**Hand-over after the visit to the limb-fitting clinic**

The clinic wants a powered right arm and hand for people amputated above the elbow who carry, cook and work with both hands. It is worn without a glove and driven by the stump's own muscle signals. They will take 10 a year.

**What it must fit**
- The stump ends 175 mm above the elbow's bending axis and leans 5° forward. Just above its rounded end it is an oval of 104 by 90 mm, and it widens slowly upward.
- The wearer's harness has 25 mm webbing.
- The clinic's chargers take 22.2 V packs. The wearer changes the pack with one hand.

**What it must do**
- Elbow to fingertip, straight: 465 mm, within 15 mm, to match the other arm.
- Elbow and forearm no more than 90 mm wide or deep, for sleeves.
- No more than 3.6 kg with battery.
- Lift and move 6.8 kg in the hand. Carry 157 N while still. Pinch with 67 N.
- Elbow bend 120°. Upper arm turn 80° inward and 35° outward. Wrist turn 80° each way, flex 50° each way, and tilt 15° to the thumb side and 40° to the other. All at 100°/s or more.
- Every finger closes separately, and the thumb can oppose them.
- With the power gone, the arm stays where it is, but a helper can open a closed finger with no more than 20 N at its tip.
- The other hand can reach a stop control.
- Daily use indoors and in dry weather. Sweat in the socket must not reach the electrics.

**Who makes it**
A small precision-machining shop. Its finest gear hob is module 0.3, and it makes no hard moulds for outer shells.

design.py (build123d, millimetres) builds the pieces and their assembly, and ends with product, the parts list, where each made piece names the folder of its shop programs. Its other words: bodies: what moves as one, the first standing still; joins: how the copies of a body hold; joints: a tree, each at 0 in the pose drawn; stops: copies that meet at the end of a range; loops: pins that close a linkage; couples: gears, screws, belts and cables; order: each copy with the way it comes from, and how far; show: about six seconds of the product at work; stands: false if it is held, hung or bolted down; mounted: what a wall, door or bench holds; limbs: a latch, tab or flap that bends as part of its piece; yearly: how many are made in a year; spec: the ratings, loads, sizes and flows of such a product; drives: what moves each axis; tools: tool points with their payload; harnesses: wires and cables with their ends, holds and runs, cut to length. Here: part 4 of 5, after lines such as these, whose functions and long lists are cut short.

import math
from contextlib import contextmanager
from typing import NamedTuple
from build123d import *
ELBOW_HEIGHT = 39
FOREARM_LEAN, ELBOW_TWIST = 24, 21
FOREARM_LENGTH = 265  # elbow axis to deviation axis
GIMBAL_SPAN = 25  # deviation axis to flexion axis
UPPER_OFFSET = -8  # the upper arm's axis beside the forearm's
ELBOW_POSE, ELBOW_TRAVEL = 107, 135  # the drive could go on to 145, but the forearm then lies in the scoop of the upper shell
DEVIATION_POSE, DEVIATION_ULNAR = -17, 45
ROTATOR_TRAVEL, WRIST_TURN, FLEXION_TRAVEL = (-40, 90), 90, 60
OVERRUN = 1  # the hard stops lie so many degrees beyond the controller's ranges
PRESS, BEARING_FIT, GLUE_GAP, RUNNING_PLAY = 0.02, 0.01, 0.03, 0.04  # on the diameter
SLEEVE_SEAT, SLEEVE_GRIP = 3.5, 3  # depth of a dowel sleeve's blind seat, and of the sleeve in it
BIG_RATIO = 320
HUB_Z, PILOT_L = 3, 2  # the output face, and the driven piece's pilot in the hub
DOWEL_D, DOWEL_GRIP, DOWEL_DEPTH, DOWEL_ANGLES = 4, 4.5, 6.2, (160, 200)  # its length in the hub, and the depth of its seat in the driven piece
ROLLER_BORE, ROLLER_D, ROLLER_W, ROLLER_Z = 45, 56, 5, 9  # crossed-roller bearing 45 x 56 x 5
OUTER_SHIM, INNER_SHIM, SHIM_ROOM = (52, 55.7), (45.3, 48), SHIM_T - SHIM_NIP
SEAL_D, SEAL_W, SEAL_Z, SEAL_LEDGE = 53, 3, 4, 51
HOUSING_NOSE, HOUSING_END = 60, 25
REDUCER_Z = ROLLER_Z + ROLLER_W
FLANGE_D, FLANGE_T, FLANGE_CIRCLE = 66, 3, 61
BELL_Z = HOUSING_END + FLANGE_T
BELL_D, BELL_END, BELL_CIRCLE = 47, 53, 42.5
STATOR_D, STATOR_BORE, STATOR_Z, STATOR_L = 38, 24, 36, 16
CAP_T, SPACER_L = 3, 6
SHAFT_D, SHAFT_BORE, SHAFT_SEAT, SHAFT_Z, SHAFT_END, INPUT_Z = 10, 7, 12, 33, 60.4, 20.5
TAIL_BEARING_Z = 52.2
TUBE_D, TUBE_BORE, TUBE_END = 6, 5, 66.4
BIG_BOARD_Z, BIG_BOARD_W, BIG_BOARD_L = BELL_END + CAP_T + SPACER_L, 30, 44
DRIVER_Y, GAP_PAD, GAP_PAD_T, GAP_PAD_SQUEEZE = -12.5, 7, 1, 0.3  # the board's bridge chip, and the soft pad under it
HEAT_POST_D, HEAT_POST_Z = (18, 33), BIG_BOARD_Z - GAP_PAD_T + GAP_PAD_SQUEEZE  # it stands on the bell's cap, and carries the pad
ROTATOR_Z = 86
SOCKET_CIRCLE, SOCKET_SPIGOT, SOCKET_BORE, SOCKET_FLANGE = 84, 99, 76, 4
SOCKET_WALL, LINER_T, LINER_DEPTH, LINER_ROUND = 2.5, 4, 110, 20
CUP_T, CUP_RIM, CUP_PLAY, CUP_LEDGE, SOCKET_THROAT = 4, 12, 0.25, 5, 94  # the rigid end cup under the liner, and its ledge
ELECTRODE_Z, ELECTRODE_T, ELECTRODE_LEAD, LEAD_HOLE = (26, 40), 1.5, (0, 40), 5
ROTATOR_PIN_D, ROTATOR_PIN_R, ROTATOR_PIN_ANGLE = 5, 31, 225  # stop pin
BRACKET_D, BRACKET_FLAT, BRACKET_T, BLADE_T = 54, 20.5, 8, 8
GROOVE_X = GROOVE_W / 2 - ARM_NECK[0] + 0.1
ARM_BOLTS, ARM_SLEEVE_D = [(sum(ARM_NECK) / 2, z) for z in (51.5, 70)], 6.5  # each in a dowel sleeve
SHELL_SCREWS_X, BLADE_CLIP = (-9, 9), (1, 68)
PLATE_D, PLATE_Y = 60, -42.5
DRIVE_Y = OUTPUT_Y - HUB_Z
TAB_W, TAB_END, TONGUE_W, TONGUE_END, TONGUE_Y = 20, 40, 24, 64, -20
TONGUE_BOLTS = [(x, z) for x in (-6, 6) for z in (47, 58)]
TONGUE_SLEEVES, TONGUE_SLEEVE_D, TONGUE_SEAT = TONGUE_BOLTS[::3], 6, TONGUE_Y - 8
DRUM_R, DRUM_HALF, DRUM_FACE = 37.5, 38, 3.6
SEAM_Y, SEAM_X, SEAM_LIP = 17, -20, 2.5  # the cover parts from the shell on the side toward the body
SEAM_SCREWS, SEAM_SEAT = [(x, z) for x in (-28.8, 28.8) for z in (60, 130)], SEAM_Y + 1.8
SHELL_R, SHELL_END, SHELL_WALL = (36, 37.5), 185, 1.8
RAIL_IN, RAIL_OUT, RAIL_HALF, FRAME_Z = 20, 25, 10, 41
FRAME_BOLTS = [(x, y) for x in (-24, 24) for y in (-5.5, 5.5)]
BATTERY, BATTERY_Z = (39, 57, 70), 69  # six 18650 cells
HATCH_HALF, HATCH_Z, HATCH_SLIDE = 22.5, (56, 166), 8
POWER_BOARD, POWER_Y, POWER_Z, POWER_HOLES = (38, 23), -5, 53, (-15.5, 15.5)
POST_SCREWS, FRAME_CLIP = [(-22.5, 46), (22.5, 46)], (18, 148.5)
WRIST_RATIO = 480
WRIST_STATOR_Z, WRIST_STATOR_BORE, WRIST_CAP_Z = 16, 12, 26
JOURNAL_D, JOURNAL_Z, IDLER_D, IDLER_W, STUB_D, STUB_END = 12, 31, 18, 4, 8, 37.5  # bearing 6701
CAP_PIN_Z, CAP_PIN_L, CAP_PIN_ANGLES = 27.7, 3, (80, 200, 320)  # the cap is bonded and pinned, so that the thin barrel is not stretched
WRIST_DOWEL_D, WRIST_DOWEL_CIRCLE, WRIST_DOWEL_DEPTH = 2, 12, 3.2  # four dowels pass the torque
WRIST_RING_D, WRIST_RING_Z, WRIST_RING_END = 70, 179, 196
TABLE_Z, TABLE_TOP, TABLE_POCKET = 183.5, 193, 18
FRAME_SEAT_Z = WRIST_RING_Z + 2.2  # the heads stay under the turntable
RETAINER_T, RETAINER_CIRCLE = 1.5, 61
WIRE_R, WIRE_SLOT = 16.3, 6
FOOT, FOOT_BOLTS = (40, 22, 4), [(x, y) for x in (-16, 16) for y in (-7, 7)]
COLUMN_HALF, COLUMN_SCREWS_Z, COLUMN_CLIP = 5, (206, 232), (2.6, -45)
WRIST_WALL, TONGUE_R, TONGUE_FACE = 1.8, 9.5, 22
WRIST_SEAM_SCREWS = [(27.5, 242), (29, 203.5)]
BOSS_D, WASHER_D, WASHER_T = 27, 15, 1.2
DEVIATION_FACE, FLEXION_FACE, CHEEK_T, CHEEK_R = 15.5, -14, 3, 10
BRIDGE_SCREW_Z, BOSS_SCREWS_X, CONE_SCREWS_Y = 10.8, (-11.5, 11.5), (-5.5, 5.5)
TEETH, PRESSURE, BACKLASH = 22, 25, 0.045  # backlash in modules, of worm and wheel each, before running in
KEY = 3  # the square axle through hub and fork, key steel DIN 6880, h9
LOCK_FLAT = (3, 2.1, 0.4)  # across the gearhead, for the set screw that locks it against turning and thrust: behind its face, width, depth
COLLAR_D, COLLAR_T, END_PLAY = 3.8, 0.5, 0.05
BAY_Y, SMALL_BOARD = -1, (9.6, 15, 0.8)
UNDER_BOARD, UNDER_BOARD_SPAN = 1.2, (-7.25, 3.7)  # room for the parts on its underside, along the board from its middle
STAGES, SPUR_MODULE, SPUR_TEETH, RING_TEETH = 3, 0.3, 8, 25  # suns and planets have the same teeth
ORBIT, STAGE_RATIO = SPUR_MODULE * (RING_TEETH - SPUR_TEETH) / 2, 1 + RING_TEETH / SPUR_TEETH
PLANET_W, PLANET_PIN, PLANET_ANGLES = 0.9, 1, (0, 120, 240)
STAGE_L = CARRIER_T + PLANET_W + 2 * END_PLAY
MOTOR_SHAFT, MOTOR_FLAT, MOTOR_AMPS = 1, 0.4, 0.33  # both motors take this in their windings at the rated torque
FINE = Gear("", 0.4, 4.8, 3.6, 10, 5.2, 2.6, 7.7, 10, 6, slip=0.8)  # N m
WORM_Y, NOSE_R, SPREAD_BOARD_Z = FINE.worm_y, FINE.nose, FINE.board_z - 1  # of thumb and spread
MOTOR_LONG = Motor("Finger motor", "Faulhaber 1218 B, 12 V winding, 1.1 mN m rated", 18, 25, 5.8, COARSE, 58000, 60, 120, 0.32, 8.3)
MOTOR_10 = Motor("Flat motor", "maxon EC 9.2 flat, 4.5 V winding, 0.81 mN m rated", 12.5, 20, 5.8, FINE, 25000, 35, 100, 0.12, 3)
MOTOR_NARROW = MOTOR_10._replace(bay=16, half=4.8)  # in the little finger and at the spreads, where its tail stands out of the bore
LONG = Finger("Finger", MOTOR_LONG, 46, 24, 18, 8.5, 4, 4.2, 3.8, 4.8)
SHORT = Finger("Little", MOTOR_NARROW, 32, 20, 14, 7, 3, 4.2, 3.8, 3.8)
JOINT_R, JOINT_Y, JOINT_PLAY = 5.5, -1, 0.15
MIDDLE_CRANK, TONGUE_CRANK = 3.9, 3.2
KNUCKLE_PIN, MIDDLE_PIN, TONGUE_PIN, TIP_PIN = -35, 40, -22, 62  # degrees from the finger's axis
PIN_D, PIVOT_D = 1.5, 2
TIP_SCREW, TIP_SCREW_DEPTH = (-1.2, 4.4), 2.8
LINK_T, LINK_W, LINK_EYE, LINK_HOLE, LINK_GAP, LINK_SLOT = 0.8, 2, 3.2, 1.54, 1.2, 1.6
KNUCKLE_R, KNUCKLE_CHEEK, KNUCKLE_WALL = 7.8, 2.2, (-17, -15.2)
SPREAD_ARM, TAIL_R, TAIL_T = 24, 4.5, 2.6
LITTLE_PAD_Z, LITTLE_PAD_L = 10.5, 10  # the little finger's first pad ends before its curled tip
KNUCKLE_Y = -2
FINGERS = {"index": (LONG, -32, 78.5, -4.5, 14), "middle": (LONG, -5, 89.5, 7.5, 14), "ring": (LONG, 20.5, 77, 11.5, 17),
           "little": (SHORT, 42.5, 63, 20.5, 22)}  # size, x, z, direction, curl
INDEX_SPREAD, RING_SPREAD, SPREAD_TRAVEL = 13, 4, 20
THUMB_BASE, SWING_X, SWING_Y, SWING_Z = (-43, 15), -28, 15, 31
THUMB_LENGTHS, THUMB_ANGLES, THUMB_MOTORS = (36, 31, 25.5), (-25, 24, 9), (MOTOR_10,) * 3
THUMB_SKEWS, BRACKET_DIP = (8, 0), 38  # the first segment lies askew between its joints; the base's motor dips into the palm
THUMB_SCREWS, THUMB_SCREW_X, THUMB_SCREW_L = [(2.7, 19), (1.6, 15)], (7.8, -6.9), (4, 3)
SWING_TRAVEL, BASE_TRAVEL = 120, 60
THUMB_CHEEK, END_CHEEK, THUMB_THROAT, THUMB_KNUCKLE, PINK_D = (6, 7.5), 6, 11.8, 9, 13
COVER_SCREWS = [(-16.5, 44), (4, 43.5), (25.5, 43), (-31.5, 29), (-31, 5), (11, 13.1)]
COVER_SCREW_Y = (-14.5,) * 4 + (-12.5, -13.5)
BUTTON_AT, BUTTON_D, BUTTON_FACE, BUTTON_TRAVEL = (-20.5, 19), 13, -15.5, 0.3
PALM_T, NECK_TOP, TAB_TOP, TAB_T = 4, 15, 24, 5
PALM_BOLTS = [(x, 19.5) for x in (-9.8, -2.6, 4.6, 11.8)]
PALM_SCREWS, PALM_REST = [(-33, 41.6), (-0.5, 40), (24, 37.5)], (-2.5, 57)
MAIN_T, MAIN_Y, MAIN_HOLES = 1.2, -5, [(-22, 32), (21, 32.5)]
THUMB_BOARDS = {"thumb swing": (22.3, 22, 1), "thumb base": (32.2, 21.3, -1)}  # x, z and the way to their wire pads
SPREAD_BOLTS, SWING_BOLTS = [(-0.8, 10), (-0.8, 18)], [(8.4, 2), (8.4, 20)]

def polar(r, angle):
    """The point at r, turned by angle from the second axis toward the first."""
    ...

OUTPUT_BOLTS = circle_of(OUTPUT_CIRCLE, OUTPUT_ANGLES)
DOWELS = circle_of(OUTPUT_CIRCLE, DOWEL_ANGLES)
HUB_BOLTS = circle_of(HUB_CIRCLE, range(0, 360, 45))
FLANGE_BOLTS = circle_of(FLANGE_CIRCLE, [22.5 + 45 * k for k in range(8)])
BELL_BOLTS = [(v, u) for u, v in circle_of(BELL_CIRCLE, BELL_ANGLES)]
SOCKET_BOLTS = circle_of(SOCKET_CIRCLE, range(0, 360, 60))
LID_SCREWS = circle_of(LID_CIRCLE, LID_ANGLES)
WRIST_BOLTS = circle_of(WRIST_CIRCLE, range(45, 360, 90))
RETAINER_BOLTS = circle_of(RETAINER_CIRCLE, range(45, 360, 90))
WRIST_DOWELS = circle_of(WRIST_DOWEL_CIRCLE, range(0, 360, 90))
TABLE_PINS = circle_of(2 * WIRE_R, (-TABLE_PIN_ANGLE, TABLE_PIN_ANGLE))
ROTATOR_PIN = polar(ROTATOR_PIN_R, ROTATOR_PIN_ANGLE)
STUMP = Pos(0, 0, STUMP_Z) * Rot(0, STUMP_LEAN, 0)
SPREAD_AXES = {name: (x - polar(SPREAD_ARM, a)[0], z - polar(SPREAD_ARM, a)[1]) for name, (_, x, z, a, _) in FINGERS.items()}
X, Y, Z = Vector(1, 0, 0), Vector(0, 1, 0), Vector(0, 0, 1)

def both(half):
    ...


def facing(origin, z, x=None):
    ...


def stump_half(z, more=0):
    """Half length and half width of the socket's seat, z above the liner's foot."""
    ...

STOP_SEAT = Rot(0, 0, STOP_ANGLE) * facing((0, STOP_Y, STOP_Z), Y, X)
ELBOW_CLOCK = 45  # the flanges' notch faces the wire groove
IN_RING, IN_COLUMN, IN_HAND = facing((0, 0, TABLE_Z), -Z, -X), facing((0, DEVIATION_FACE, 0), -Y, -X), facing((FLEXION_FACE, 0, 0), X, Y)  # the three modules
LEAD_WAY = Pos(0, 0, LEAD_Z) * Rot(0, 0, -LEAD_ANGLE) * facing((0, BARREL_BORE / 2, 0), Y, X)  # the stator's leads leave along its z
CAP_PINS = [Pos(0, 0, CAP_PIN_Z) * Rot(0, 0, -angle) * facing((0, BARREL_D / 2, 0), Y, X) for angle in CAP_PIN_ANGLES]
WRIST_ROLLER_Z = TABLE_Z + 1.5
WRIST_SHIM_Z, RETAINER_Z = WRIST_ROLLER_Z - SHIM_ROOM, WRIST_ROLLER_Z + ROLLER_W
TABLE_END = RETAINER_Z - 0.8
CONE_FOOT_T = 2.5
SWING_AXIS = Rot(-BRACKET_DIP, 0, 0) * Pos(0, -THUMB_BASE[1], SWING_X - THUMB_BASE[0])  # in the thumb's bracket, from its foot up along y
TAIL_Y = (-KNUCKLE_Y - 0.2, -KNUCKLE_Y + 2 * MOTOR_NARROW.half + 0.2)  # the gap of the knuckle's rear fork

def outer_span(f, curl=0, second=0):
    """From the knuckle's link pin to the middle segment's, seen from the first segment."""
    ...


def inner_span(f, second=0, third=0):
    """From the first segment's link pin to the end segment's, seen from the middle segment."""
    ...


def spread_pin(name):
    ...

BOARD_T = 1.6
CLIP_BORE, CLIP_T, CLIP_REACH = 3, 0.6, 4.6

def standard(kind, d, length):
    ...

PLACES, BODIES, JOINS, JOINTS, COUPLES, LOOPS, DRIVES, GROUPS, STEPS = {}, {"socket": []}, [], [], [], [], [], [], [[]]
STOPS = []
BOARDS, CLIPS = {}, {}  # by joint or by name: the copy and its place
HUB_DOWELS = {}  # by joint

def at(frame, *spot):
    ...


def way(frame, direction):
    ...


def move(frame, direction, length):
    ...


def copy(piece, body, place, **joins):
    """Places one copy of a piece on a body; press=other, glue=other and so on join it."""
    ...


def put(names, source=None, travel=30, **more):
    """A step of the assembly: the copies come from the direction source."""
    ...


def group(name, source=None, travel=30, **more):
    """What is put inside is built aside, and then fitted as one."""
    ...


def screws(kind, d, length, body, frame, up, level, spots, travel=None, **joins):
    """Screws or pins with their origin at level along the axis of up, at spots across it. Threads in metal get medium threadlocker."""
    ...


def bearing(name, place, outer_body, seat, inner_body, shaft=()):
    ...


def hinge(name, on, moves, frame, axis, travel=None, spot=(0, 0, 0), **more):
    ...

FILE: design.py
def hard_stops(joint, fixed, *moving):
    """The copies that meet the fixed one beyond the low and the high end of a joint's range."""
    travel = next(j["range"] for j in JOINTS if j["name"] == joint)
    STOPS.extend({"joint": joint, "at": end + more, "between": [name, fixed]} for end, more, name in zip(travel, both(OVERRUN), moving) if name)

def large_drive(joint, frame, hub_frame, housing, body, output, ratio):
    """Fills a housing with the drive of the elbow or the rotator."""
    rotor, back, front = f"{joint} rotor", way(frame, Z), way(frame, -Z)
    on = lambda z: frame * Pos(0, 0, z)
    put(copy("Outer shim", body, on(ROLLER_Z - SHIM_ROOM)), back)
    roller = put(bearing("Roller bearing", on(ROLLER_Z), body, housing, output), back)
    put(copy("Inner shim", output, on(ROLLER_Z - SHIM_ROOM)), front)
    put(copy("Lip seal", body, on(SEAL_Z), press=housing), front)
    hub = put(copy("Output hub", output, hub_frame, press=roller[1]), front)
    reducer = put([copy("Large reducer case", body, frame), copy("Large reducer output", output, hub_frame),
                   copy("Large reducer input", rotor, on(INPUT_Z))], back)
    screws("Cap screw", 3, 10, output, hub_frame, -Z, ROLLER_Z, HUB_BOLTS)
    HUB_DOWELS[joint] = screws("Pin", DOWEL_D, 10, output, hub_frame, -Z, HUB_Z + DOWEL_GRIP, DOWELS, press=hub)
    tube = put(copy("Wire tube", output, hub_frame, glue=hub), back, 40)
    with group(f"{joint} motor", back, 60):
        bell = put(copy("Motor bell", body, frame))
        backstop = put([copy("Backstop outer", body, frame, glue=bell), copy("Backstop inner", rotor, frame, glue=reducer[2]),
                        copy("Backstop driver", rotor, frame)], front)
        stator = put(copy("Large stator", body, on(STATOR_Z), glue=bell), back)
        shaft = put(copy("Hollow shaft", rotor, frame, glue=backstop[2]), back, 45)  # it ends in the driver, and reaches the reducer only through the dogs
        put(copy("Large rotor", rotor, on(STATOR_Z + 2), glue=shaft), back)
        with group(f"{joint} cap", back):
            cap = put(copy("Bell cap", body, frame))
            put(bearing("Large tail bearing", on(TAIL_BEARING_Z), body, cap, rotor, shaft), front)
        put(copy("Rotor magnet", rotor, on(SHAFT_END - 1.8), glue=shaft), back)
    screws("Cap screw", 2.5, 12, body, frame, Z, BELL_Z + FLANGE_T, FLANGE_BOLTS)
    put([copy("Spacer", body, frame * Pos(*spot, BELL_END + CAP_T)) for spot in BELL_BOLTS], back)
    put(copy("Thermal pad", body, frame * Pos(0, DRIVER_Y, HEAT_POST_Z), glue=cap), back, 10)
    BOARDS[joint] = put(copy("Large motor board", body, on(BIG_BOARD_Z)), back), on(BIG_BOARD_Z)
    screws("Cap screw", 2, 16, body, frame, Z, BIG_BOARD_Z + BOARD_T, BELL_BOLTS[1:])
    cable_clip(joint, body, frame * Pos(*BELL_BOLTS[0], BIG_BOARD_Z + BOARD_T) * Rot(0, 0, -60), screw=False)
    screws("Cap screw", 2, 16, body, frame, Z, BIG_BOARD_Z + BOARD_T + 2 * CLIP_T, BELL_BOLTS[:1])
    put(copy("Output magnet", output, on(TUBE_END - 1.5), glue=tube), back)
    hinge(rotor, body, rotor, frame, Z)
    COUPLES.append({"follows": rotor, "drive": joint, "ratio": ratio, "between": [reducer[2], reducer[1]], "unit": True})
    DRIVES.append({"joint": joint, "by": [stator, stator.replace("stator", "rotor")], "rated": 30, "peak": 60, "speed": 120, "brake": True})


def wrist_drive(joint, frame, output_frame, housing, body, output, ratio):
    """Fills a barrel with a wrist module; gives its cap."""
    rotor, back = f"{joint} rotor", way(frame, Z)
    on = lambda z: frame * Pos(0, 0, z)
    reducer = put([copy("Wrist reducer case", body, frame, glue=housing), copy("Wrist reducer output", output, output_frame),
                   copy("Wrist reducer input", rotor, on(7.5))], back, 40)
    stator = put(copy("Wrist stator", body, on(WRIST_STATOR_Z), glue=housing), back)
    with group(f"{joint} shaft", back):  # its bearing is pressed on at the bench; its flat then slides into the reducer, in retaining compound
        shaft = put(copy("Wrist shaft", rotor, frame, glue=reducer[2]))
        magnets = put(copy("Wrist rotor", rotor, on(WRIST_STATOR_Z + 1), glue=shaft), back)
        tail = put(bearing("Wrist tail bearing", on(WRIST_CAP_Z), body, (), rotor, shaft), back)
    cap = put(copy("Wrist cap", body, frame, glue=[housing, tail[0]]), back, 15)
    for place in CAP_PINS:
        screws("Pin", PIN_D, CAP_PIN_L, body, frame * place, Z, -CAP_PIN_L, [(0, 0)], press=cap)
    screws("Pin", WRIST_DOWEL_D, 6, output, output_frame, -Z, WRIST_DOWEL_DEPTH, WRIST_DOWELS, press=reducer[1])
    hinge(rotor, body, rotor, frame, Z)
    COUPLES.append({"follows": rotor, "drive": joint, "ratio": ratio, "between": [reducer[2], reducer[1]], "unit": True})
    DRIVES.append({"joint": joint, "by": [stator, magnets], "rated": 5.7, "peak": 8, "speed": 120, "brake": True})
    return cap


def gearhead(joint, line, housing, body, motor, plate, turn):
    """Stacks ring gear, planetary stages and motor on a spindle that stands at the angle turn; gives the motor."""
    g, back, carrier, spin = motor.gear, way(line, Z), f"{joint} worm", -RING_TEETH / SPUR_TEETH
    ring = put(copy(g.piece("ring gear"), body, line, glue=[plate, housing]), back, 12)
    for stage in range(1, STAGES + 1):
        level, planets = line * Pos(0, 0, g.carrier_z + (stage - 1) * STAGE_L + END_PLAY), []
        for letter, angle in zip("abc", PLANET_ANGLES):
            name, pin = f"{joint} planet {stage}{letter}", level * Rot(0, 0, turn + angle) * Pos(ORBIT, 0, 0)
            planets.append(copy("Planet", name, pin * Rot(0, 0, (turn + angle) * spin)))
            hinge(name, carrier, name, pin, Z)
            COUPLES.append({"follows": name, "drive": carrier, "ratio": spin, "between": [planets[-1], ring], "planet": True})
        put(planets, back, 10)
        turn = (turn * STAGE_RATIO + 180 / SPUR_TEETH) % 360
        rotor, place = f"{joint} sun {stage}", level * Rot(0, 0, turn)
        with group(rotor, back, 10):
            if stage < STAGES:
                sun = put(copy("Sun", rotor, place * Pos(0, 0, STAGE_L - END_PLAY)))
                put(copy("Carrier", rotor, place * Pos(0, 0, STAGE_L - END_PLAY), glue=sun), back, 5)
            else:
                unit = put([copy(f"{motor.name} case", body, line * Pos(0, 0, g.ring_z[1]), glue=[ring, housing]),
                            copy(f"{motor.name} shaft", rotor, place * Pos(0, 0, PLANET_W + END_PLAY))])
                sun = put(copy("Motor pinion", rotor, place, glue=unit[1]), way(line, -Z), 5)
        hinge(rotor, body, rotor, level, Z)
        COUPLES.append({"follows": rotor, "drive": carrier, "ratio": STAGE_RATIO, "between": [sun, planets[0]], "planet": True})
        carrier = rotor
    return unit


def worm_drive(joint, frame, housing, body, fork, fork_frame, motor, sense, magnet=False):
    """Fills a housing with worm, gearhead, motor and wheel; gives the wheel's hub and the place of its key.
    sense is 1 where the joint turns the fork about the housing's +x, else -1."""
    g = motor.gear
    rotor, line = f"{joint} worm", frame * Pos(0, g.worm_y, 0)
    flat = Vector(way(frame.inverse() * fork_frame, Z))
    turn = math.degrees(math.atan2(flat.Z, flat.Y))
    axle, phase = frame * Rot(turn, 0, 0) * Plane.YZ.location, -90 - TEETH * turn
    hinge(rotor, body, rotor, line, Z)
    put(copy("Thrust bush", body, line * facing((0, 0, -g.worm_half - END_PLAY), -Z), press=housing), way(frame, Z), 60)
    with group(f"{joint} motor", way(frame, Z), 60):
        shaft = put(copy(g.piece("spindle"), rotor, line * Rot(0, 0, phase)))
        plate = put(copy(g.piece("thrust plate"), body, line * facing((0, 0, g.motor_z), -Z)), way(frame, -Z), 15)
        screw = put(copy(g.piece("worm"), rotor, line * Rot(0, 0, phase), glue=shaft), way(frame, -Z), 14)
        unit = gearhead(joint, line, housing, body, motor, plate, phase)
    grub = 2 if g is FINE else 2.5
    screws("Set screw", 2, grub, body, frame, -Y, g.worm_y - motor.d / 2 + LOCK_FLAT[2] - grub, [(0, g.screw_z)])
    with group(f"{joint} wheel", way(frame, X), 14, lead=round(g.wheel_lead, 1), at=at(frame, 0, 0, 0)):
        hub = put(copy(g.piece("wheel hub"), fork, axle))
        clutch = put(copy(g.piece("tolerance ring"), fork, axle, press=hub), way(frame, X), 12)
        wheel = put(copy(g.piece("worm wheel"), fork, axle, press=clutch), way(frame, X), 12)
    for side in both(1):
        put(copy(g.piece("axle ring"), body, frame * facing((side * g.shoulder, 0, 0), X * side), glue=housing), way(frame, X * side), 12)
    if magnet:  # on the hub, so that the angle stays true after a slip; clocked so that the board's sensor reads zero in the middle of the range
        put(copy("Axle magnet", fork, axle * Pos(0, 0, g.hub_end + GLUE_GAP), glue=hub), way(frame, X), 8)
    COUPLES.append({"follows": rotor, "drive": joint, "ratio": -TEETH * sense, "between": [screw, wheel]})
    DRIVES.append({"joint": joint, "by": unit, "rated": motor.at_joint(motor.rated), "peak": motor.at_joint(motor.peak),
                   "speed": int(6 * motor.rpm / STAGE_RATIO ** STAGES / TEETH)})
    return hub, axle


def key(axle, length, body, seats, start=None, side=1):
    put(copy(standard("Key", KEY, length), body, axle * Pos(0, 0, -length / 2 if start is None else start), glue=seats),
        way(axle, Z * side), length + 4)


def motor_board(joint, piece, body, place, seat):
    """A controller, bonded to its housing with thermal adhesive."""
    BOARDS[joint] = put(copy(piece, body, place, glue=seat), way(place, Z), 20), place


def joint_magnet(body, axle, face, seat):
    """On the end of the key, where the housing has no room for a ring; clocked like the rings."""
    put(copy("Joint magnet", body, axle * Pos(0, 0, face), glue=seat), way(axle, Z), 8)


def cable_clip(name, body, place, screw=True):
    CLIPS[name] = put(copy("Cable clip", body, place), way(place, Z), 10), place
    if screw:
        screws("Pan screw", 2, 5, body, place, Z, 2 * CLIP_T, [(0, 0)])


def in_bay(motor):
    return facing((0, BAY_Y, motor.gear.board_z), -Y, X)


def follow(span, f, angle):
    """The angle of the joint that a link drags along."""
    low, high = -20, 115
    for _ in range(40):
        middle = (low + high) / 2
        low, high = (middle, high) if span(f, angle, middle).length > span(f).length else (low, middle)
    return low


def link_place(frame, x, start, span):
    return frame * facing((x, *start), X, (0, span.X, span.Y))


def finger(name, base_body):
    """Builds one finger on its knuckle; gives the knuckle."""
    f, _, _, _, curl = FINGERS[name]
    base, first = KNUCKLES[name], KNUCKLES[name] * Rot(-curl, 0, 0)
    bend, full = follow(outer_span, f, curl), follow(outer_span, f, 90)
    hook = follow(inner_span, f, bend)
    second = first * Pos(0, JOINT_Y, f.first) * Rot(-bend, 0, 0)
    third = second * Pos(0, 0, f.second) * Rot(-hook, 0, 0)
    one, two, three, outer, inner = (f"{name} {part}" for part in ("first", "second", "third", "outer link", "inner link"))
    piece, half = (lambda part: f"{f.name} {part}"), f.motor.half
    knuckle_pin, middle_pin, tongue_pin, tip_pin = polar(f.crank, KNUCKLE_PIN - curl), polar(MIDDLE_CRANK, MIDDLE_PIN), polar(TONGUE_CRANK,
            TONGUE_PIN - bend), polar(f.tip_crank, TIP_PIN)
    hinge(f"{name} base", base_body, one, base, -X, (-curl, 90 - curl))
    hinge(f"{name} middle", one, two, second, -X, (-bend, full - bend))
    hinge(f"{name} end", two, three, third, -X, (-hook, follow(inner_span, f, full) - hook))
    hinge(outer, base_body, outer, first, -X, spot=(0, *knuckle_pin))
    hinge(inner, one, inner, second, -X, spot=(0, *tongue_pin))
    LOOPS.append({"between": [outer, two], "at": at(second, 0, *middle_pin), "axis": way(base, X)})
    LOOPS.append({"between": [inner, three], "at": at(third, 0, *tip_pin), "axis": way(base, X)})

    def bushes(frame, body, seat):
        for side in both(1):
            put(copy("Bush", body, frame * facing((side * (f.tongue + 0.1), 0, 0), X * -side), press=seat), way(base, X * side), 8)

    core = put(copy(piece("first segment"), one, first))
    hub, axle = worm_drive(f"{name} base", first, core, one, base_body, base, f.motor, 1, magnet=f is LONG)
    motor_board(f"{name} base", "Small motor board", one, first * in_bay(f.motor), core)
    bushes(second, one, core)
    with group(f"{name} tip", way(second, Z + Y), 20):
        end = put(copy(piece("third segment"), three, third))
        bushes(third, three, end)
        screws("Set screw", 2, 2.5, three, third, -Y, TIP_SCREW_DEPTH - 2.5 - JOINT_R, [TIP_SCREW])
        put(copy(piece("tip"), three, third, glue=end), way(third, Z), 15)
        put(copy(piece("inner link"), inner, link_place(second, -LINK_T / 2, tongue_pin, inner_span(f, bend, hook))), way(third, Y), 15)
        screws("Pin", PIN_D, 2 * f.tongue, three, third, X, -f.tongue, [tip_pin], press=end)
    screws("Pin", PIN_D, 2 * f.tongue, one, second, X, -f.tongue, [tongue_pin], press=core)
    middle = put(copy(piece("second segment"), two, second), way(second, -Y), 20)
    pivot = math.floor(2 * half)
    screws("Pin", PIVOT_D, pivot, two, second, X, -pivot / 2, [(0, 0), (0, f.second)], press=middle)
    screws("Pin", PIN_D, pivot + 3, two, second, X, -(pivot + 3) / 2, [middle_pin], press=middle)
    for side in both(1):
        put(copy(piece("outer link"), outer, link_place(first, side * (half + LINK_GAP / 2) - LINK_T / 2, knuckle_pin, outer_span(f, curl, bend))),
            way(base, X * side), 8)
    fork = put(copy(piece("knuckle"), base_body, base), way(base, -Z), 20)
    cheek = half + LINK_GAP + KNUCKLE_CHEEK
    key(axle, round(2 * cheek, 1), base_body, [fork, hub])
    hard_stops(f"{name} base", fork, core)
    for side in both(1):
        screws("Pin", PIN_D, 3, base_body, first, X * side, side * (half + 0.1), [knuckle_pin], press=fork)
    if f is SHORT:
        joint_magnet(base_body, axle, cheek, fork)
    put(copy(piece("first cover"), one, first, glue=core), way(first, -Y))  # in silicone, which peels off for service
    put(copy(piece("second cover"), two, second, glue=middle), way(second, -Y))
    pad = first if f is LONG else first * facing((0, f.motor.belly, LITTLE_PAD_Z), Y, X)
    put(copy(piece("first pad"), one, pad, glue=core), way(first, Y), 8)
    put(copy(piece("second pad"), two, second * facing((0, JOINT_R, f.second / 2), Y, X), glue=middle), way(second, Y), 3)
    put(copy(piece("edging"), base_body, base * Pos(0, -KNUCKLE_R, 0), glue=fork), way(base, -Y), 10)
    return fork


def thumb():
    """Builds the thumb from its bracket outward; gives the bracket."""
    bracket = housing = put(copy("Thumb bracket", "thumb bracket", THUMB_BRACKET))
    hub, axle = worm_drive("thumb base", THUMB_BRACKET, housing, "thumb bracket", "thumb first", THUMB_SEGMENTS[0], THUMB_MOTORS[0], 1)
    for k, (part, joint, beyond) in enumerate((("first", "thumb middle", "thumb second"), ("second", "thumb end", "thumb third"))):
        frame, body, motor, seat = THUMB_SEGMENTS[k], f"thumb {part}", THUMB_MOTORS[k + 1], THUMB_SCREW_X[k]
        with group(body, way(THUMB_LINKS[k], Z), 25):
            housing = put(copy(f"Thumb {part} segment", body, frame))
            following = worm_drive(joint, frame, housing, body, beyond, THUMB_LINKS[k + 1], motor, -1, magnet=True)
            motor_board(joint, "Small motor board", body, frame * in_bay(motor), housing)
            put(copy(f"Thumb {part} cover", body, frame), way(frame, -Z), 55)
            screws("Pan screw", 1.6, THUMB_SCREW_L[k], body, frame, X * math.copysign(1, seat), seat, [THUMB_SCREWS[k]])
        key(axle, 2 * THUMB_CHEEK[1], body, [housing, hub], side=-1)
        if k == 0:
            hard_stops("thumb base", bracket, None, housing)
            seat = housing
            for piece in ("Thumb bezel", "Thumb cap"):
                seat = put(copy(piece, body, THUMB_LINKS[0] * facing((0, -THUMB_CHEEK[1], 0), -Y), glue=seat), way(HAND, -Y), 10)
        hub, axle = following
    end = put(copy("Thumb end", "thumb third", THUMB_END), way(THUMB_END, Z), 20)
    key(axle, 2 * THUMB_CHEEK[1], "thumb third", [end, hub], side=-1)
    put(copy("Thumb tip", "thumb third", THUMB_END, glue=end), way(THUMB_END, Z), 20)
    return bracket


FOREARM = Pos(0, 0, ELBOW_HEIGHT) * Rot(0, FOREARM_LEAN, 0) * Rot(0, 0, -ELBOW_TWIST)
UPPER = FOREARM * Rot(0, ELBOW_POSE - 180, 0) * Pos(0, UPPER_OFFSET, 0)
ROTATOR = UPPER * Pos(0, 0, ROTATOR_Z)
LINER = UPPER * STUMP
ELBOW = UPPER * facing((0, DRIVE_Y - UPPER_OFFSET, 0), Y, -X)
ELBOW_DRIVE = ELBOW * Rot(0, 0, -ELBOW_CLOCK)
WRIST = FOREARM * Rot(0, 0, ELBOW_TWIST)
PIVOT = WRIST * Pos(0, 0, FOREARM_LENGTH)
GIMBAL = PIVOT * Rot(0, DEVIATION_POSE, 0)
HAND = GIMBAL * Pos(0, 0, GIMBAL_SPAN)
KNUCKLES = {name: HAND * Pos(x, KNUCKLE_Y, z) * Rot(0, direction, 0) for name, (_, x, z, direction, _) in FINGERS.items()}
SPREADS = {name: HAND * facing((SPREAD_AXES[name][0], MOTOR_NARROW.half, SPREAD_AXES[name][1]), motor_way, -Y)
           for name, motor_way in (("index", X), ("ring", -Z))}
CONTROLLER = HAND * facing((0, MAIN_Y, 0), -Y, X)
POWER = FOREARM * facing((0, POWER_Y, POWER_Z), Y, -X)
SWING = HAND * facing((SWING_X, SWING_Y, SWING_Z), X, Z)
THUMB_BRACKET = HAND * facing((THUMB_BASE[0], SWING_Y, THUMB_BASE[1]), X, Y) * Rot(BRACKET_DIP, 0, 0)
THUMB_LINKS = [HAND * Pos(THUMB_BASE[0], SWING_Y, THUMB_BASE[1]) * Rot(0, THUMB_ANGLES[0], 0)]
for length, angle in zip(THUMB_LENGTHS, THUMB_ANGLES[1:]):
    THUMB_LINKS.append(THUMB_LINKS[-1] * Pos(0, 0, length) * Rot(0, angle, 0))
THUMB_SEGMENTS = [frame * Pos(0, 0, length) * Rot(0, -skew, 0) * facing((0, 0, 0), -Z, -Y)
                  for frame, length, skew in zip(THUMB_LINKS, THUMB_LENGTHS, THUMB_SKEWS)]
THUMB_END = THUMB_LINKS[2] * facing((0, 0, 0), Z, Y)

hinge("upper arm rotation", "socket", "upper arm", ROTATOR, Z, ROTATOR_TRAVEL, (0, 0, ROLLER_Z))
hinge("elbow", "upper arm", "forearm", FOREARM, -Y, (-ELBOW_POSE, ELBOW_TRAVEL - ELBOW_POSE))
hinge("wrist rotation", "forearm", "wrist", WRIST, Z, (-WRIST_TURN - ELBOW_TWIST, WRIST_TURN - ELBOW_TWIST), (0, 0, RETAINER_Z))
hinge("wrist deviation", "wrist", "gimbal", PIVOT, Y, (0, DEVIATION_ULNAR - DEVIATION_POSE))
hinge("wrist flexion", "gimbal", "palm", HAND, -X, both(FLEXION_TRAVEL))
hinge("index spread", "palm", "index knuckle", SPREADS["index"], X, (-INDEX_SPREAD, SPREAD_TRAVEL - INDEX_SPREAD))
hinge("ring spread", "palm", "ring knuckle", SPREADS["ring"], -X, (-RING_SPREAD, SPREAD_TRAVEL - RING_SPREAD))
hinge("little spread", "palm", "little knuckle", KNUCKLES["little"], Y, (-RING_SPREAD, SPREAD_TRAVEL - RING_SPREAD),
      (0, MOTOR_NARROW.half - KNUCKLE_Y, -SPREAD_ARM))
hinge("thumb swing", "palm", "thumb bracket", SWING, -X, (0, SWING_TRAVEL))
hinge("thumb base", "thumb bracket", "thumb first", THUMB_LINKS[0], Y, (-BASE_TRAVEL, 0))
hinge("thumb middle", "thumb first", "thumb second", THUMB_LINKS[1], Y, (-THUMB_ANGLES[1], 60 - THUMB_ANGLES[1]), after={"thumb base": -45})  # the thumb first opens from the index finger
hinge("thumb end", "thumb second", "thumb third", THUMB_LINKS[2], Y, (-45 - THUMB_ANGLES[2], 75 - THUMB_ANGLES[2]), after={"thumb base": -45})


def upper_arm():
    ring = put(copy("Upper ring", "socket", ROTATOR))
    large_drive("upper arm rotation", ROTATOR, ROTATOR * Rot(0, 0, -90), ring, "socket", "upper arm", -BIG_RATIO)
    with group("upper bracket", way(UPPER, -Z)):
        bracket = put(copy("Upper bracket", "upper arm", UPPER, glue=HUB_DOWELS["upper arm rotation"]))
        pin, = screws("Pin", ROTATOR_PIN_D, 14, "upper arm", UPPER, Z, ROTATOR_Z - BRACKET_T, [ROTATOR_PIN], press=bracket)
    hard_stops("upper arm rotation", ring, pin, pin)
    screws("Cap screw", 2.5, 16, "upper arm", UPPER, -Z, ROTATOR_Z - BRACKET_T, [(v, u) for u, v in OUTPUT_BOLTS])
    cable_clip("blade", "upper arm", UPPER * facing((BLADE_CLIP[0], BLADE_T / 2, BLADE_CLIP[1]), Y, -X))
    put(copy("Upper shell", "upper arm", UPPER), way(UPPER, -Z), 70)
    screws("Cap screw", 3, 12, "upper arm", UPPER, Y, 31, [(x, ROTATOR_Z - BRACKET_T / 2) for x in SHELL_SCREWS_X])
    with group("elbow", way(UPPER, -Z), 70):
        housing = put(copy("Elbow housing", "upper arm", ELBOW))
        large_drive("elbow", ELBOW_DRIVE, FOREARM * facing((0, DRIVE_Y, 0), Y, -X), housing, "upper arm", "forearm", BIG_RATIO)
    put([copy("Arm sleeve", "upper arm", UPPER * facing((x, -BLADE_T / 2 - SLEEVE_GRIP, z), Y), press=[bracket, housing]) for x, z in ARM_BOLTS],
        way(UPPER, Y), 55)
    screws("Cap screw", 5, 20, "upper arm", UPPER, Y, BLADE_T / 2, ARM_BOLTS, 60)
    put(copy("Socket", "socket", UPPER), way(UPPER, Z), 60)
    put(copy("Socket clamp ring", "socket", ROTATOR * Pos(0, 0, HOUSING_END + SOCKET_FLANGE)), path=[move(UPPER, Z, 60), move(LINER, Z, 160)])
    screws("Cap screw", 4, 10, "socket", ROTATOR, Z, HOUSING_END + SOCKET_FLANGE + RETAINER_T, SOCKET_BOLTS, 190)
    with group("liner", way(LINER, Z), 160):
        cup = put(copy("Socket cup", "socket", LINER))
        liner = put(copy("Socket liner", "socket", LINER, glue=cup, press="Socket-1"), way(LINER, Z))
        put(copy("Grommet", "socket", LINER * Pos(*ELECTRODE_LEAD, 1 - CUP_T), glue=[cup, liner]), way(LINER, -Z), 15)
        put(copy("Electrode band", "socket", LINER, glue=liner), way(LINER, Z), 100)


def inserts(shell, spots):
    put([copy("Insert", "forearm", FOREARM * facing(spot, Y), press=shell) for spot in spots], way(FOREARM, Y), 10)  # knurled and melted in


def forearm():
    with group("elbow plate", way(FOREARM, -Y)):
        plate = put(copy("Elbow plate", "forearm", FOREARM, glue=HUB_DOWELS["elbow"]))
        sleeves = put([copy("Tongue sleeve", "forearm", FOREARM * facing((x, TONGUE_Y - SLEEVE_GRIP, z), Y), press=plate) for x, z in TONGUE_SLEEVES],
                      way(FOREARM, Y), 10)
    hard_stops("elbow", "Elbow housing-1", plate, plate)
    screws("Cap screw", 2.5, 12, "forearm", FOREARM, -Y, PLATE_Y + 2.5, OUTPUT_BOLTS)
    frame = put(copy("Forearm frame", "forearm", FOREARM, press=sleeves), way(FOREARM, Y), 60)
    screws("Cap screw", 4, 20, "forearm", FOREARM, -Y, TONGUE_SEAT, TONGUE_BOLTS)
    put(copy("Power board", "forearm", POWER), way(FOREARM, Y))
    screws("Cap screw", 2, 6, "forearm", FOREARM, Y, POWER_Y + BOARD_T, [(x, POWER_Z) for x in POWER_HOLES])
    motor_board("wrist rotation", "Wrist motor board", "forearm", FOREARM * facing((0, RAIL_HALF, BATTERY_Z + BATTERY[2] + 7), Y, X), frame)
    cable_clip("frame", "forearm", FOREARM * facing((FRAME_CLIP[0], RAIL_HALF, FRAME_CLIP[1]), Y, -Z))
    with group("forearm shell", way(FOREARM, -Y), 70):
        inserts(put(copy("Forearm shell", "forearm", FOREARM)), [(x, SEAM_Y, z) for x, z in SEAM_SCREWS])
    with group("forearm cover", way(FOREARM, Y), 55):
        inserts(put(copy("Forearm cover", "forearm", FOREARM)), [(x, DRUM_HALF - SHELL_WALL, z) for x, z in LID_SCREWS])
        for piece, side in (("Stop switch", Z), ("Stop switch nut", -Z)):
            put(copy(piece, "forearm", FOREARM * STOP_SEAT), way(FOREARM * STOP_SEAT, side), 15)
    screws("Cap screw", 2.5, 8, "forearm", FOREARM, Y, RAIL_HALF + 3, POST_SCREWS, 30)
    screws("Pan screw", 2, 5, "forearm", FOREARM, Y, SEAM_SEAT, SEAM_SCREWS)
    with group("wrist rotator", way(FOREARM, Z), 40):
        ring = put(copy("Wrist ring", "forearm", FOREARM))
        wrist_drive("wrist rotation", FOREARM * IN_RING, WRIST * IN_RING, ring, "forearm", "wrist", WRIST_RATIO)
    screws("Button screw", 3, 8, "forearm", FOREARM, Z, FRAME_SEAT_Z, FRAME_BOLTS)
    screws("Countersunk screw", 2.5, 8, "forearm", FOREARM, Y, SHELL_R[1], [(0, (WRIST_RING_Z + SHELL_END) / 2 - 0.5)])
    put(copy("Outer shim", "forearm", FOREARM * Pos(0, 0, WRIST_SHIM_Z)), way(FOREARM, Z))
    with group("turntable", way(WRIST, Z)):
        table = put(copy("Turntable", "wrist", WRIST))
        pins = screws("Pin", DOWEL_D, 10, "wrist", WRIST, Z, TABLE_END - 10, TABLE_PINS, press=table)
        hard_stops("wrist rotation", ring, *pins[::-1])
        put(bearing("Roller bearing", FOREARM * Pos(0, 0, WRIST_ROLLER_Z), "forearm", ring, "wrist", table), way(FOREARM, Z))
    put(copy("Bearing retainer", "forearm", FOREARM * Pos(0, 0, RETAINER_Z)), way(FOREARM, Z))
    screws("Cap screw", 2.5, 6, "forearm", FOREARM, Z, RETAINER_Z + RETAINER_T, RETAINER_BOLTS)
    screws("Cap screw", 2.5, 8, "wrist", WRIST, Z, TABLE_Z + 4, WRIST_BOLTS)
    put(copy("Turntable cap", "wrist", WRIST), way(WRIST, Z))
    put(copy("Grommet", "wrist", WRIST * Pos(0, WIRE_R, TABLE_Z), glue=table), way(WRIST, Z), 15)

def wrist():
    with group("deviation drive", way(WRIST, Z)):
        column = put(copy("Deviation housing", "wrist", PIVOT))
        cap = wrist_drive("wrist deviation", PIVOT * IN_COLUMN, GIMBAL * IN_COLUMN, column, "wrist", "gimbal", WRIST_RATIO)
        motor_board("wrist deviation", "Wrist motor board", "wrist", WRIST * facing((-COLUMN_HALF, 0, 226), -X, Z), column)
        cable_clip("column", "wrist", PIVOT * facing((COLUMN_CLIP[0], -FOOT[1] / 2, COLUMN_CLIP[1]), -Y, -X))
    screws("Cap screw", 3, 12, "wrist", WRIST, Z, TABLE_TOP + FOOT[2], FOOT_BOLTS)
    gimbal = put(copy("Gimbal", "gimbal", GIMBAL), way(GIMBAL, Y), 45)
    hard_stops("wrist deviation", column, gimbal, gimbal)
    screws("Countersunk screw", 2.5, 8, "gimbal", GIMBAL, Y, DEVIATION_FACE + CHEEK_T, WRIST_BOLTS)
    with group("pivot boss", way(GIMBAL, -Y), 15):
        place = GIMBAL * facing((0, -DEVIATION_FACE, 0), -Y, X)
        put(bearing("Idler bearing", place, "gimbal", put(copy("Pivot boss", "gimbal", place)), "wrist", cap), way(GIMBAL, Y), 10)
    screws("Cap screw", 2, 6, "gimbal", GIMBAL, -Y, -DEVIATION_FACE - IDLER_W + 2, [(x, BRIDGE_SCREW_Z) for x in BOSS_SCREWS_X])
    with group("flexion drive", way(HAND, X), 40):
        barrel = put(copy("Flexion housing", "palm", HAND))
        cap = wrist_drive("wrist flexion", HAND * IN_HAND, HAND * IN_HAND, barrel, "palm", "gimbal", -WRIST_RATIO)
    hard_stops("wrist flexion", gimbal, barrel, barrel)
    screws("Countersunk screw", 2.5, 8, "gimbal", HAND, -X, FLEXION_FACE - CHEEK_T, WRIST_BOLTS)
    with group("cone cheek", way(HAND, X), 15):
        place = HAND * IN_HAND * Pos(0, 0, JOURNAL_Z)
        put(bearing("Idler bearing", place, "gimbal", put(copy("Cone cheek", "gimbal", place)), "palm", cap), way(HAND, -X), 10)
    screws("Countersunk screw", 2, 6, "gimbal", GIMBAL, X, FLEXION_FACE + JOURNAL_Z + CONE_FOOT_T, [(y, BRIDGE_SCREW_Z) for y in CONE_SCREWS_Y])


def hand():
    palm_side, flat = way(HAND, Y), lambda x, y, z, across_way=-X: HAND * facing((x, y, z), Y, across_way)
    with group("hand", way(HAND, Z), 40):
        frame = put(copy("Palm frame", "palm", HAND))
        for name in FINGERS:
            body, axle = "palm" if name == "middle" else f"{name} knuckle", KNUCKLES[name] * facing((0, MOTOR_NARROW.half - KNUCKLE_Y, -SPREAD_ARM), Y, X)
            seat = frame
            if name in SPREADS:
                with group(f"{name} spread drive", palm_side):
                    housing = put(copy("Spread housing", "palm", SPREADS[name]))
                    seat, _ = worm_drive(f"{name} spread", SPREADS[name], housing, "palm", body, KNUCKLES[name], MOTOR_NARROW,
                                         1 if name == "index" else -1)
                screws("Cap screw", 2, 12, "palm", SPREADS[name], -X, 1.3 - MOTOR_NARROW.half, SPREAD_BOLTS)
                motor_board(f"{name} spread", "Small motor board", "palm",
                            SPREADS[name] * facing((-MOTOR_NARROW.sleeve - UNDER_BOARD, WORM_Y, SPREAD_BOARD_Z), -X, -Y), housing)
            if name == "little":
                for side in both(1):
                    put(copy("Bush", "palm", axle * facing((0, 0, side * (MOTOR_NARROW.half + 0.15)), Z * -side), press=frame), way(axle, Z * side), 12)
            with group(f"{name} finger", way(KNUCKLES[name], Z), 25):
                fork = finger(name, body)
            if name == "little":
                screws("Pin", PIVOT_D, 14, body, axle, Z, -7, [(0, 0)], press=fork)
            else:
                key(axle, 15, body, [fork, seat])
            if name in SPREADS:
                joint_magnet(body, axle, (TAIL_Y[1] - TAIL_Y[0]) / 2 + TAIL_T, fork)
        level, (start, end) = KNUCKLE_Y + TAIL_Y[1] + TAIL_T, (spread_pin(name) for name in ("ring", "little"))
        put(copy("Spread link", "spread link", flat(start.X, level + 0.05, start.Y, Vector(end.X - start.X, 0, end.Y - start.Y))), palm_side, 10)
        for name, spot in (("ring", start), ("little", end)):
            put(copy("Headed pin", f"{name} knuckle", flat(spot.X, level + LINK_T + 0.1, spot.Y),
                     press="Finger knuckle-3" if name == "ring" else "Little knuckle-1"), palm_side, 10)
        hinge("spread link", "ring knuckle", "spread link", HAND, Y, spot=(start.X, level, start.Y))
        LOOPS.append({"between": ["spread link", "little knuckle"], "at": at(HAND, end.X, level, end.Y), "axis": palm_side})
        with group("swing drive", palm_side):
            housing = put(copy("Swing housing", "palm", SWING))
            hub, axle = worm_drive("thumb swing", SWING, housing, "palm", "thumb bracket", THUMB_BRACKET * SWING_AXIS, MOTOR_10, -1)
        screws("Cap screw", 2.5, 8, "palm", SWING, -Y, SWING_Y - 4, SWING_BOLTS)
        with group("thumb", way(HAND, -X), 35):
            bracket = thumb()
            put(copy("Bush", "thumb bracket", HAND * Pos(SWING_X, SWING_Y, -0.05), press=bracket), way(HAND, -Z), 10)
        key(axle, 19, "thumb bracket", [bracket, hub], -11.2)  # its end stands proud, to be pulled by
        hard_stops("thumb swing", frame, bracket)
        screws("Pin", PIVOT_D, 4, "palm", HAND, -Z, 1.6, [(SWING_X, SWING_Y)], press=frame)
        for joint, (x, z, side) in THUMB_BOARDS.items():
            motor_board(joint, "Small motor board", "palm", flat(x, 0, z, X * -side), frame)
    screws("Countersunk screw", 3, 8, "palm", HAND, -Y, -PALM_T, PALM_BOLTS)
    motor_board("wrist flexion", "Wrist motor board", "palm", flat(1, TAB_T, 18), "Flexion housing-1")
    board = put(copy("Limb controller", "palm", CONTROLLER), way(HAND, -Y))
    switch = CONTROLLER * Pos(*BUTTON_AT, MAIN_T)
    put([copy("Tact switch", "palm", switch, solder=board), copy("Tact switch plunger", "button", switch)], way(HAND, -Y))
    JOINTS.append({"name": "button", "type": "slide", "on": "palm", "moves": "button", "at": at(switch, 0, 0, 2), "axis": palm_side,
                   "range": [0, BUTTON_TRAVEL]})
    screws("Pan screw", 2, 5, "palm", HAND, -Y, MAIN_Y - MAIN_T, MAIN_HOLES)


def covers():
    put(copy("Button", "button", HAND * Pos(BUTTON_AT[0], 0, BUTTON_AT[1]), glue="Tact switch plunger-1"), way(HAND, -Y))
    put(copy("Back cover", "palm", HAND), way(HAND, -Y))
    for spot, seat in zip(COVER_SCREWS, COVER_SCREW_Y):
        screws("Pan screw", 2, 14 if seat < -13 else 12, "palm", HAND, -Y, seat, [spot])
    put(copy("Palm shell", "palm", HAND), way(HAND, Y))
    screws("Pan screw", 2, 20, "palm", HAND, Y, 16, PALM_SCREWS)
    put(copy("Wrist shell front", "wrist", WRIST), way(WRIST, Y), 40)
    screws("Cap screw", 3, 8, "wrist", WRIST, Y, FOOT[1] / 2 + 3, [(0, z) for z in COLUMN_SCREWS_Z], 35)
    put(copy("Wrist shell back", "wrist", WRIST), way(WRIST, -Y), 40)
    screws("Tapping screw", 1.6, 8, "wrist", WRIST, -Y, -3, WRIST_SEAM_SCREWS, 35)
    put(copy("Pivot washer", "wrist", PIVOT * facing((0, -TONGUE_FACE, 0), -Y)), way(WRIST, -Y), 10)
    screws("Button screw", 4, 8, "wrist", PIVOT, -Y, -TONGUE_FACE - WASHER_T, [(0, 0)])
    put(copy("Battery", "forearm", FOREARM * Pos(0, 0, BATTERY_Z)), way(FOREARM, Y), 75)
    put(copy("Battery hatch", "forearm", FOREARM, snap="Forearm cover-1"), path=[move(FOREARM, Z, HATCH_SLIDE), move(FOREARM, Y, 30)])
    put(copy("Drum lid", "forearm", FOREARM), way(FOREARM, Y))
    screws("Countersunk screw", 2, 5, "forearm", FOREARM, Y, DRUM_HALF, LID_SCREWS)


for stage in (upper_arm, forearm, wrist, hand, covers):
    stage()


# ======================================================================== Wiring
# Battery, 22.2 V, 15 A -> XT30 -> transistor on the power board, held on by the stop switch (JST PH) -> two rails:
#   upper arm, 8 A fuse, Mini-Fit: elbow board, then through the wire tube the rotator board (bridges of 8 A; motors 3.9 A, 7.5 A peak;
#     rotor and joint encoders on each board), then behind 0.2 A the electrode band (JST GH);
#   wrist and hand, 6 A fuse, Nano-Fit: rotation board, the plug pair at which the wrist comes off, deviation board (bridges of 8 A;
#     motors 1.05 A, 1.6 A peak), then the limb controller.
# The limb controller feeds seven branches, to boards with bridges of 8 A:
#   four fingers through 1 A fuses, 0.32 A and 0.64 A peak each (the little one 0.12 A and 0.45 A): a flat cable, each pole on two ways of 0.5 A;
#   through 2 A fuses and a JST PHD of 3 A a contact: the three boards that bend the thumb, 0.39 A and 1.4 A peak; the swing and the two
#   spread boards, the same; the flexion board, 1.05 A and 1.6 A peak.
# The digits' boards chop the rail down to what the windings take, and limit speed and current: 0.33 A in a winding, and at peak
#   0.66 A in the long fingers, which keeps them below their clutches' slip, and 1 A in the other digits.
# Each board makes its own 3.3 V and is varnished; a CAN pair runs with each rail.
# Every fuse carries all its motors at their rated torque at once, and the plugs and wires of a branch all its motors' peaks. The fuses are
#   slow; the boards allow peaks for one second, and the controller lets the digits tighten in turn, within 6 A.
# Silicone wire bears what the fuse before it passes: AWG22 9.1 A, AWG24 6.9 A, AWG28 3 A, AWG30 2 A.
# Fingers, spreads and the thumb's outer joints have an angle sensor. Wrist, thumb swing and thumb base count their motors' Hall steps
#   from a hard stop, and keep the count while they are locked without current; the thumb seeks its stops at each start, as its clutches
#   may have slipped. No joint has a torque sensor
# The motor boards have no room for sockets, so their leads are soldered
# Backstops and worms hold the joints without current. Only the two pairs at the wrist and the flexible circuits are seen
HARNESSES = []
PHASE_WIRES = (("U", "brown"), ("V", "grey"), ("W", "black"))
HALL_WIRES = (("HALL1", "yellow"), ("HALL2", "green"), ("HALL3", "blue"), ("+3V3", "red"), ("GND", "black"))
ARM_SIZES, WRIST_SIZES, PALM_SIZES, HAND_SIZES = ("AWG22", "AWG28"), ("AWG24", "AWG26"), ("AWG28", "AWG28"), ("AWG30", "AWG32")  # supply, CAN
FLEX_WAYS, FLEX_PITCH = 2, 0.5  # ways to a pole; the pitch of the Hirose FH12 socket
FLEX_CIRCUIT = f"orange FFC {2 * FLEX_WAYS + 2}-way {FLEX_PITCH} pitch"
LARGE_AMPS, WRIST_AMPS, LOGIC_AMPS, BAND_AMPS = 3.9, 1.05, 0.01, 0.03


def path(frame, *spots):
    return [at(frame, *spot) for spot in spots]


def pads(joint, ref, out=(0, 0, 1), **more):
    board, place = BOARDS[joint]
    return {"board": board, "ref": ref, "out": way(place, Vector(out)), **more}


def plug(board, ref, **more):
    return {"board": f"{board}-1", "ref": ref, **more}


def flying(unit, frame, spot, out, row, pitch):
    return {"on": unit, "by": "lead", "at": at(frame, *spot), "out": way(frame, out), "row": way(frame, row), "pitch": pitch}


def staked(piece, frame, spot, along, by="glue", **more):
    """A bead of silicone, or polyimide tape, that holds the wires on a piece."""
    return {"by": by, "on": piece, "at": at(frame, *spot), "along": way(frame, along), **more}


def tied(piece, frame, spot, along):
    return {"tie": piece, "at": at(frame, *spot), "along": way(frame, along)}


def clipped(name, **more):
    clip, place = CLIPS[name]
    return {"by": clip, "at": at(place, CLIP_REACH, 0, CLIP_T + CLIP_BORE / 2), "along": way(place, Y), **more}


def drawn(*motors):
    """The current of these motors and their boards."""
    return round(sum(motors) + LOGIC_AMPS * len(motors), 2)


BEND_MOTORS, SPREAD_MOTORS = [motor.amps for motor in THUMB_MOTORS], [MOTOR_NARROW.amps] * 2
HAND_MOTORS = [WRIST_AMPS, MOTOR_10.amps, *BEND_MOTORS, *SPREAD_MOTORS, *(size.motor.amps for size, *_ in FINGERS.values())]


def bus(a, b, sizes, amps, supply="+24V", skip=0):
    cores = ((supply, sizes[0], "red", amps), ("GND", sizes[0], "black", amps), ("CANH", sizes[1], "grey", 0.03), ("CANL", sizes[1], "violet", 0.03))
    return [[net, f"{a}.{pin + skip}", f"{b}.{pin}", f"{size} silicone {colour}", load]
            for pin, (net, size, colour, load) in enumerate(cores, 1)]


def harness(name, after, ends, runs, wires, holds=None):
    HARNESSES.append({"name": name, "after": after, "ends": ends, "holds": holds or {}, "runs": runs, "wires": wires})


def jumper(name, after, a, length, points, b, amps, sizes=HAND_SIZES):
    """The bus from one board to the next."""
    harness(name, after, {"a": a, "b": b}, [["a", length, *points, "b"]], bus("a", "b", sizes, amps))


def motor_of(joint):
    return next(drive["by"][0] for drive in DRIVES if drive["joint"] == joint)


def motor_wires(size, amps, cores=PHASE_WIRES + HALL_WIRES):
    return [[net, f"motor.{pin}", f"driver.{pin}", f"{size if pin < 4 else 'AWG36 PTFE'} {colour}", amps if pin < 4 else LOGIC_AMPS]
            for pin, (net, colour) in enumerate(cores, 1)]


def motor_leads(joint, frame, spot, out, pitch, length, points, driver, wires, after=None, row=X, **run):
    ends = {"motor": flying(motor_of(joint), frame, spot, out, row, pitch), "driver": driver}
    harness(f"{joint.capitalize()} motor", after or BOARDS[joint][0], ends, [{"via": ["motor", length, *points, "driver"], **run}], wires)


def gearmotor_leads(joint, frame, motor, length, points, out=(0, 1, 0.6), start=(0, 0, 0), leave=Z, **more):
    """start counts from the middle of the motor's tail."""
    motor_leads(joint, frame * Pos(0, motor.gear.worm_y, motor.tail), start, leave, 0.3, length, points, pads(joint, "J4", out),
                motor_wires("AWG30 silicone" if motor is MOTOR_LONG else "AWG32 PTFE", MOTOR_AMPS), **more)


def through_wall(frame, motor):
    return [at(frame, 0, y, motor.mouth + z) for y, z in ((motor.gear.worm_y - 2, 3), (1, 2.5), (-2, 2.3), (-3.6, 0))]


def wrist_leads(joint, frame, length, points, out, after=None):
    motor_leads(joint, frame * LEAD_WAY, (0, 0, 0), Z, 0.3, length, points, pads(joint, "J3", out),
                motor_wires("AWG30 PTFE", WRIST_AMPS, PHASE_WIRES[::-1] + HALL_WIRES), after)


def arm_wiring():
    for joint, frame in (("upper arm rotation", ROTATOR), ("elbow", ELBOW_DRIVE)):
        motor_leads(joint, frame, (0, -STATOR_D / 2, 49.5), -Y, 1.1, 22, path(frame, (0, -26.5, 55)), pads(joint, "J4", (0, -1, -0.7)),
                    motor_wires("AWG24 PTFE", LARGE_AMPS, PHASE_WIRES))
    from_below, round_edge = (1, 0, -0.6), ((18.5, 17, 64), (21.5, 14.5, 60), (18.5, 10.2, 58.3))  # from the clip on a large board to its pads
    harness("Upper arm bus", CLIPS["blade"][0], {"a": pads("elbow", "J2", after="@elbow"), "b": pads("upper arm rotation", "J1", from_below)},
            [["a", 30, *path(ELBOW_DRIVE, (0, 22, 68.6), (0, 26.5, 62)), "bell"],
             {"via": ["bell", 90, *path(ELBOW_DRIVE, (0.6, 30.6, 34), (1, 31.3, 26.5)),
                      *path(ELBOW, (GROOVE_X, 26.5, 22.8), (GROOVE_X - 0.4, 32, 23), (GROOVE_X - 0.4, 37, 27)),
                      *path(UPPER, (-22.5, 2.5, 43), (-21, 6.5, 51), (-17, 6.5, 59), (-8, 6.5, 61)), "blade"], "cover": "braid"},
             {"via": ["blade", 37, *path(UPPER, (-2.8, 7, 73), (-0.5, 8, 78), (0, 4, 84), (0, 0, 92)), "tube"], "cover": "braid"},
             ["tube", 83, *path(ROTATOR, (0, 0, 35), (0, 0, TUBE_END), (3, 5.5, 73)), "board", 29, *path(ROTATOR, *round_edge), "b"]],
            bus("a", "b", ARM_SIZES, drawn(LARGE_AMPS, BAND_AMPS)),
            {"bell": staked("Motor bell-2", ELBOW_DRIVE, (0, BELL_D / 2 + 1.8, 48), Z, after="@elbow"), "blade": clipped("blade"),
             "tube": {"at": at(ROTATOR, 0, 0, REDUCER_Z), "along": way(ROTATOR, Z)}, "board": clipped("upper arm rotation")})
    band = stump_half(ELECTRODE_Z[0], -LINER_T - ELECTRODE_T)[1]
    harness("Electrode lead", "Socket-1", {"a": plug("Large motor board", "J3", fitted_in_place=True),
                                           "b": flying("Electrode band-1", LINER, (0, band, ELECTRODE_Z[0]), -Z, X, 1)},
            [["a", 150, *path(UPPER, (28, -14, 150), (37, -22, 141), (44, -5, 135), (36, 18, 141), (14, 36, 151)), "cup", 25, "b"]],
            bus("a", "b", ("AWG28", "AWG28"), BAND_AMPS, "SENSOR_24V"),
            {"cup": {"by": "Grommet-1", "at": at(LINER, *ELECTRODE_LEAD, 2), "along": way(LINER, Z), "after": "Electrode band-1"}})
    harness("Elbow bus", "Power board-1", {"a": plug("Power board", "J2"), "b": pads("elbow", "J1", from_below)},
            [["a", 25, *path(FOREARM, (-6, 28, 44)), "bridge", 54, *path(ELBOW_DRIVE, (-15, 0, 68.7), (-3, 1.5, 68.8), (4.5, 8, 68)), "board", 29,
              *path(ELBOW_DRIVE, *round_edge), "b"]],
            bus("a", "b", ARM_SIZES, drawn(LARGE_AMPS, LARGE_AMPS, BAND_AMPS), "ARM_24V>+24V"),
            {"bridge": {**tied("Forearm cover-1", FOREARM, (-4, 31.7, 32.4), Z), "after": "@forearm cover"}, "board": clipped("elbow")})
    harness("Stop lead", "@forearm cover", {"a": flying("Stop switch-1", FOREARM * STOP_SEAT, (0, 0, -8), -Z, X, 3), "b": plug("Power board", "J4")},
            [["a", 60, *path(FOREARM, (4, 12, 45), (6, 8, 36), (12, 17, 32), (14.5, 19, 41)), "b"]],
            [["RUN", "a.1", "b.1", "AWG28 silicone yellow", 0.01], ["GND", "a.2", "b.2", "AWG28 silicone black", 0.01]])
    rail = -(RAIL_IN + RAIL_OUT) / 2
    harness("Forearm bus", BOARDS["wrist rotation"][0], {"a": plug("Power board", "J3"), "b": pads("wrist rotation", "J1", (-1, 0, 0.6))},
            [["a", 41, *path(FOREARM, (-14, 20, 61.5), (-21, 17, 66), (rail, 13, 74)), "t1", 31, "t2", 38,
              *path(FOREARM, (rail, 13, 138), (-18.5, 14, 143.6)), "b"]],
            bus("a", "b", WRIST_SIZES, drawn(WRIST_AMPS, WRIST_AMPS, *HAND_MOTORS), "HAND_24V>+24V"),
            {hold: staked("Forearm frame-1", FOREARM, (rail, RAIL_HALF + 1.6, z), Z, "tape") for hold, z in (("t1", 84), ("t2", 114))})


def wrist_wiring():
    wrist_leads("wrist rotation", FOREARM * IN_RING, 19, path(FOREARM, (-10.5, 13, 159.3), (-9, 16, 155.5)), (0, 0, 1), "@wrist rotator")
    wrist_leads("wrist deviation", PIVOT * IN_COLUMN, 41, path(WRIST, (-11, -7.5, 247), (-9, -6, 230)), (1, 0, 0.7))
    wrist_leads("wrist flexion", HAND * IN_HAND, 18, path(HAND, (9.5, 10, 12), (9.3, 12, 14.5), (8.5, 11, 17.5)), (0, 1, 1))
    amps, pair = drawn(WRIST_AMPS, *HAND_MOTORS), {"on": "Deviation housing-1", "by": "Nano-Fit 2x2", "at": at(WRIST, 10, 3, 226), "row": way(WRIST, Y)}
    harness("Wrist bus", "@deviation drive",
            {"a": pads("wrist rotation", "J2", (1, 0, 0.8), after=CLIPS["frame"][0]),
             "b": {**pair, "out": way(WRIST, -Z), "mates": "Column bus.a", "fitted_in_place": True}},
            [["a", 20, *path(FOREARM, (9, 15, 143.5)), "frame", 80, *path(FOREARM, (27, 14.5, 149), (20, 20, 157), (4, 24, 164)),
              *path(WRIST, (0, WIRE_R, 180)), "table", 43, *path(WRIST, (2, WIRE_R, 197), (9.5, 12, 203), (10.5, 5, 208)), "b"]],
            bus("a", "b", WRIST_SIZES, amps),
            {"frame": clipped("frame", after=CLIPS["frame"][0]),
             "table": {"by": "Grommet-2", "at": at(WRIST, 0, WIRE_R, TABLE_Z + 4), "along": way(WRIST, Z)}})
    jumper("Column bus", BOARDS["wrist deviation"][0], {**pair, "out": way(WRIST, Z), "mates": "Wrist bus.b"}, 80,
           path(WRIST, (10, 8, 244), (8, 15, 240), (7.5, 15, 225), (0, 15, 216), (-9, 12, 209), (-9.5, 4, 207)),
           pads("wrist deviation", "J1", (-1, 0, 0.6)), amps, WRIST_SIZES)
    harness("Hand bus", "Limb controller-1", {"a": pads("wrist deviation", "J2"), "supply": plug("Limb controller", "J7"),
                                              "data": plug("Limb controller", "J8")},
            [["a", 45, *path(WRIST, (-12.5, 2, 224), (-13, -8, 216), (-8, -14, 210), (-2, -13.5, 213)), "column", 106,
              *path(WRIST, (3, -13, 231), (15, -11, 237), (21.5, -9, 246), (18, -9, 259), (22, -9, 270), (25, -9, 281)),
              *path(HAND, (30.5, -8.5, -4), (32.5, -8.5, 3)), "supply"],
             ["column", 130, *path(WRIST, (-3, -15, 233), (-13, -17, 231), (-20, -13, 218), (-24, -2, 215), (-24, 4, 228), (-22, -4, 248),
                                   (-21.5, -8, 264)), *path(HAND, (-23, -7.7, -12), (-21.5, -7.7, -3)), "data"]],
            [["+24V", "a.1", "supply.1", "AWG24 silicone orange", drawn(*HAND_MOTORS)],
             ["GND", "a.2", "supply.2", "AWG24 silicone violet", drawn(*HAND_MOTORS)],
             ["CANH>ARM_CANH", "a.3", "data.1", "AWG28 silicone orange", 0.03], ["CANL>ARM_CANL", "a.4", "data.2", "AWG28 silicone violet", 0.03]],
            {"column": clipped("column")})
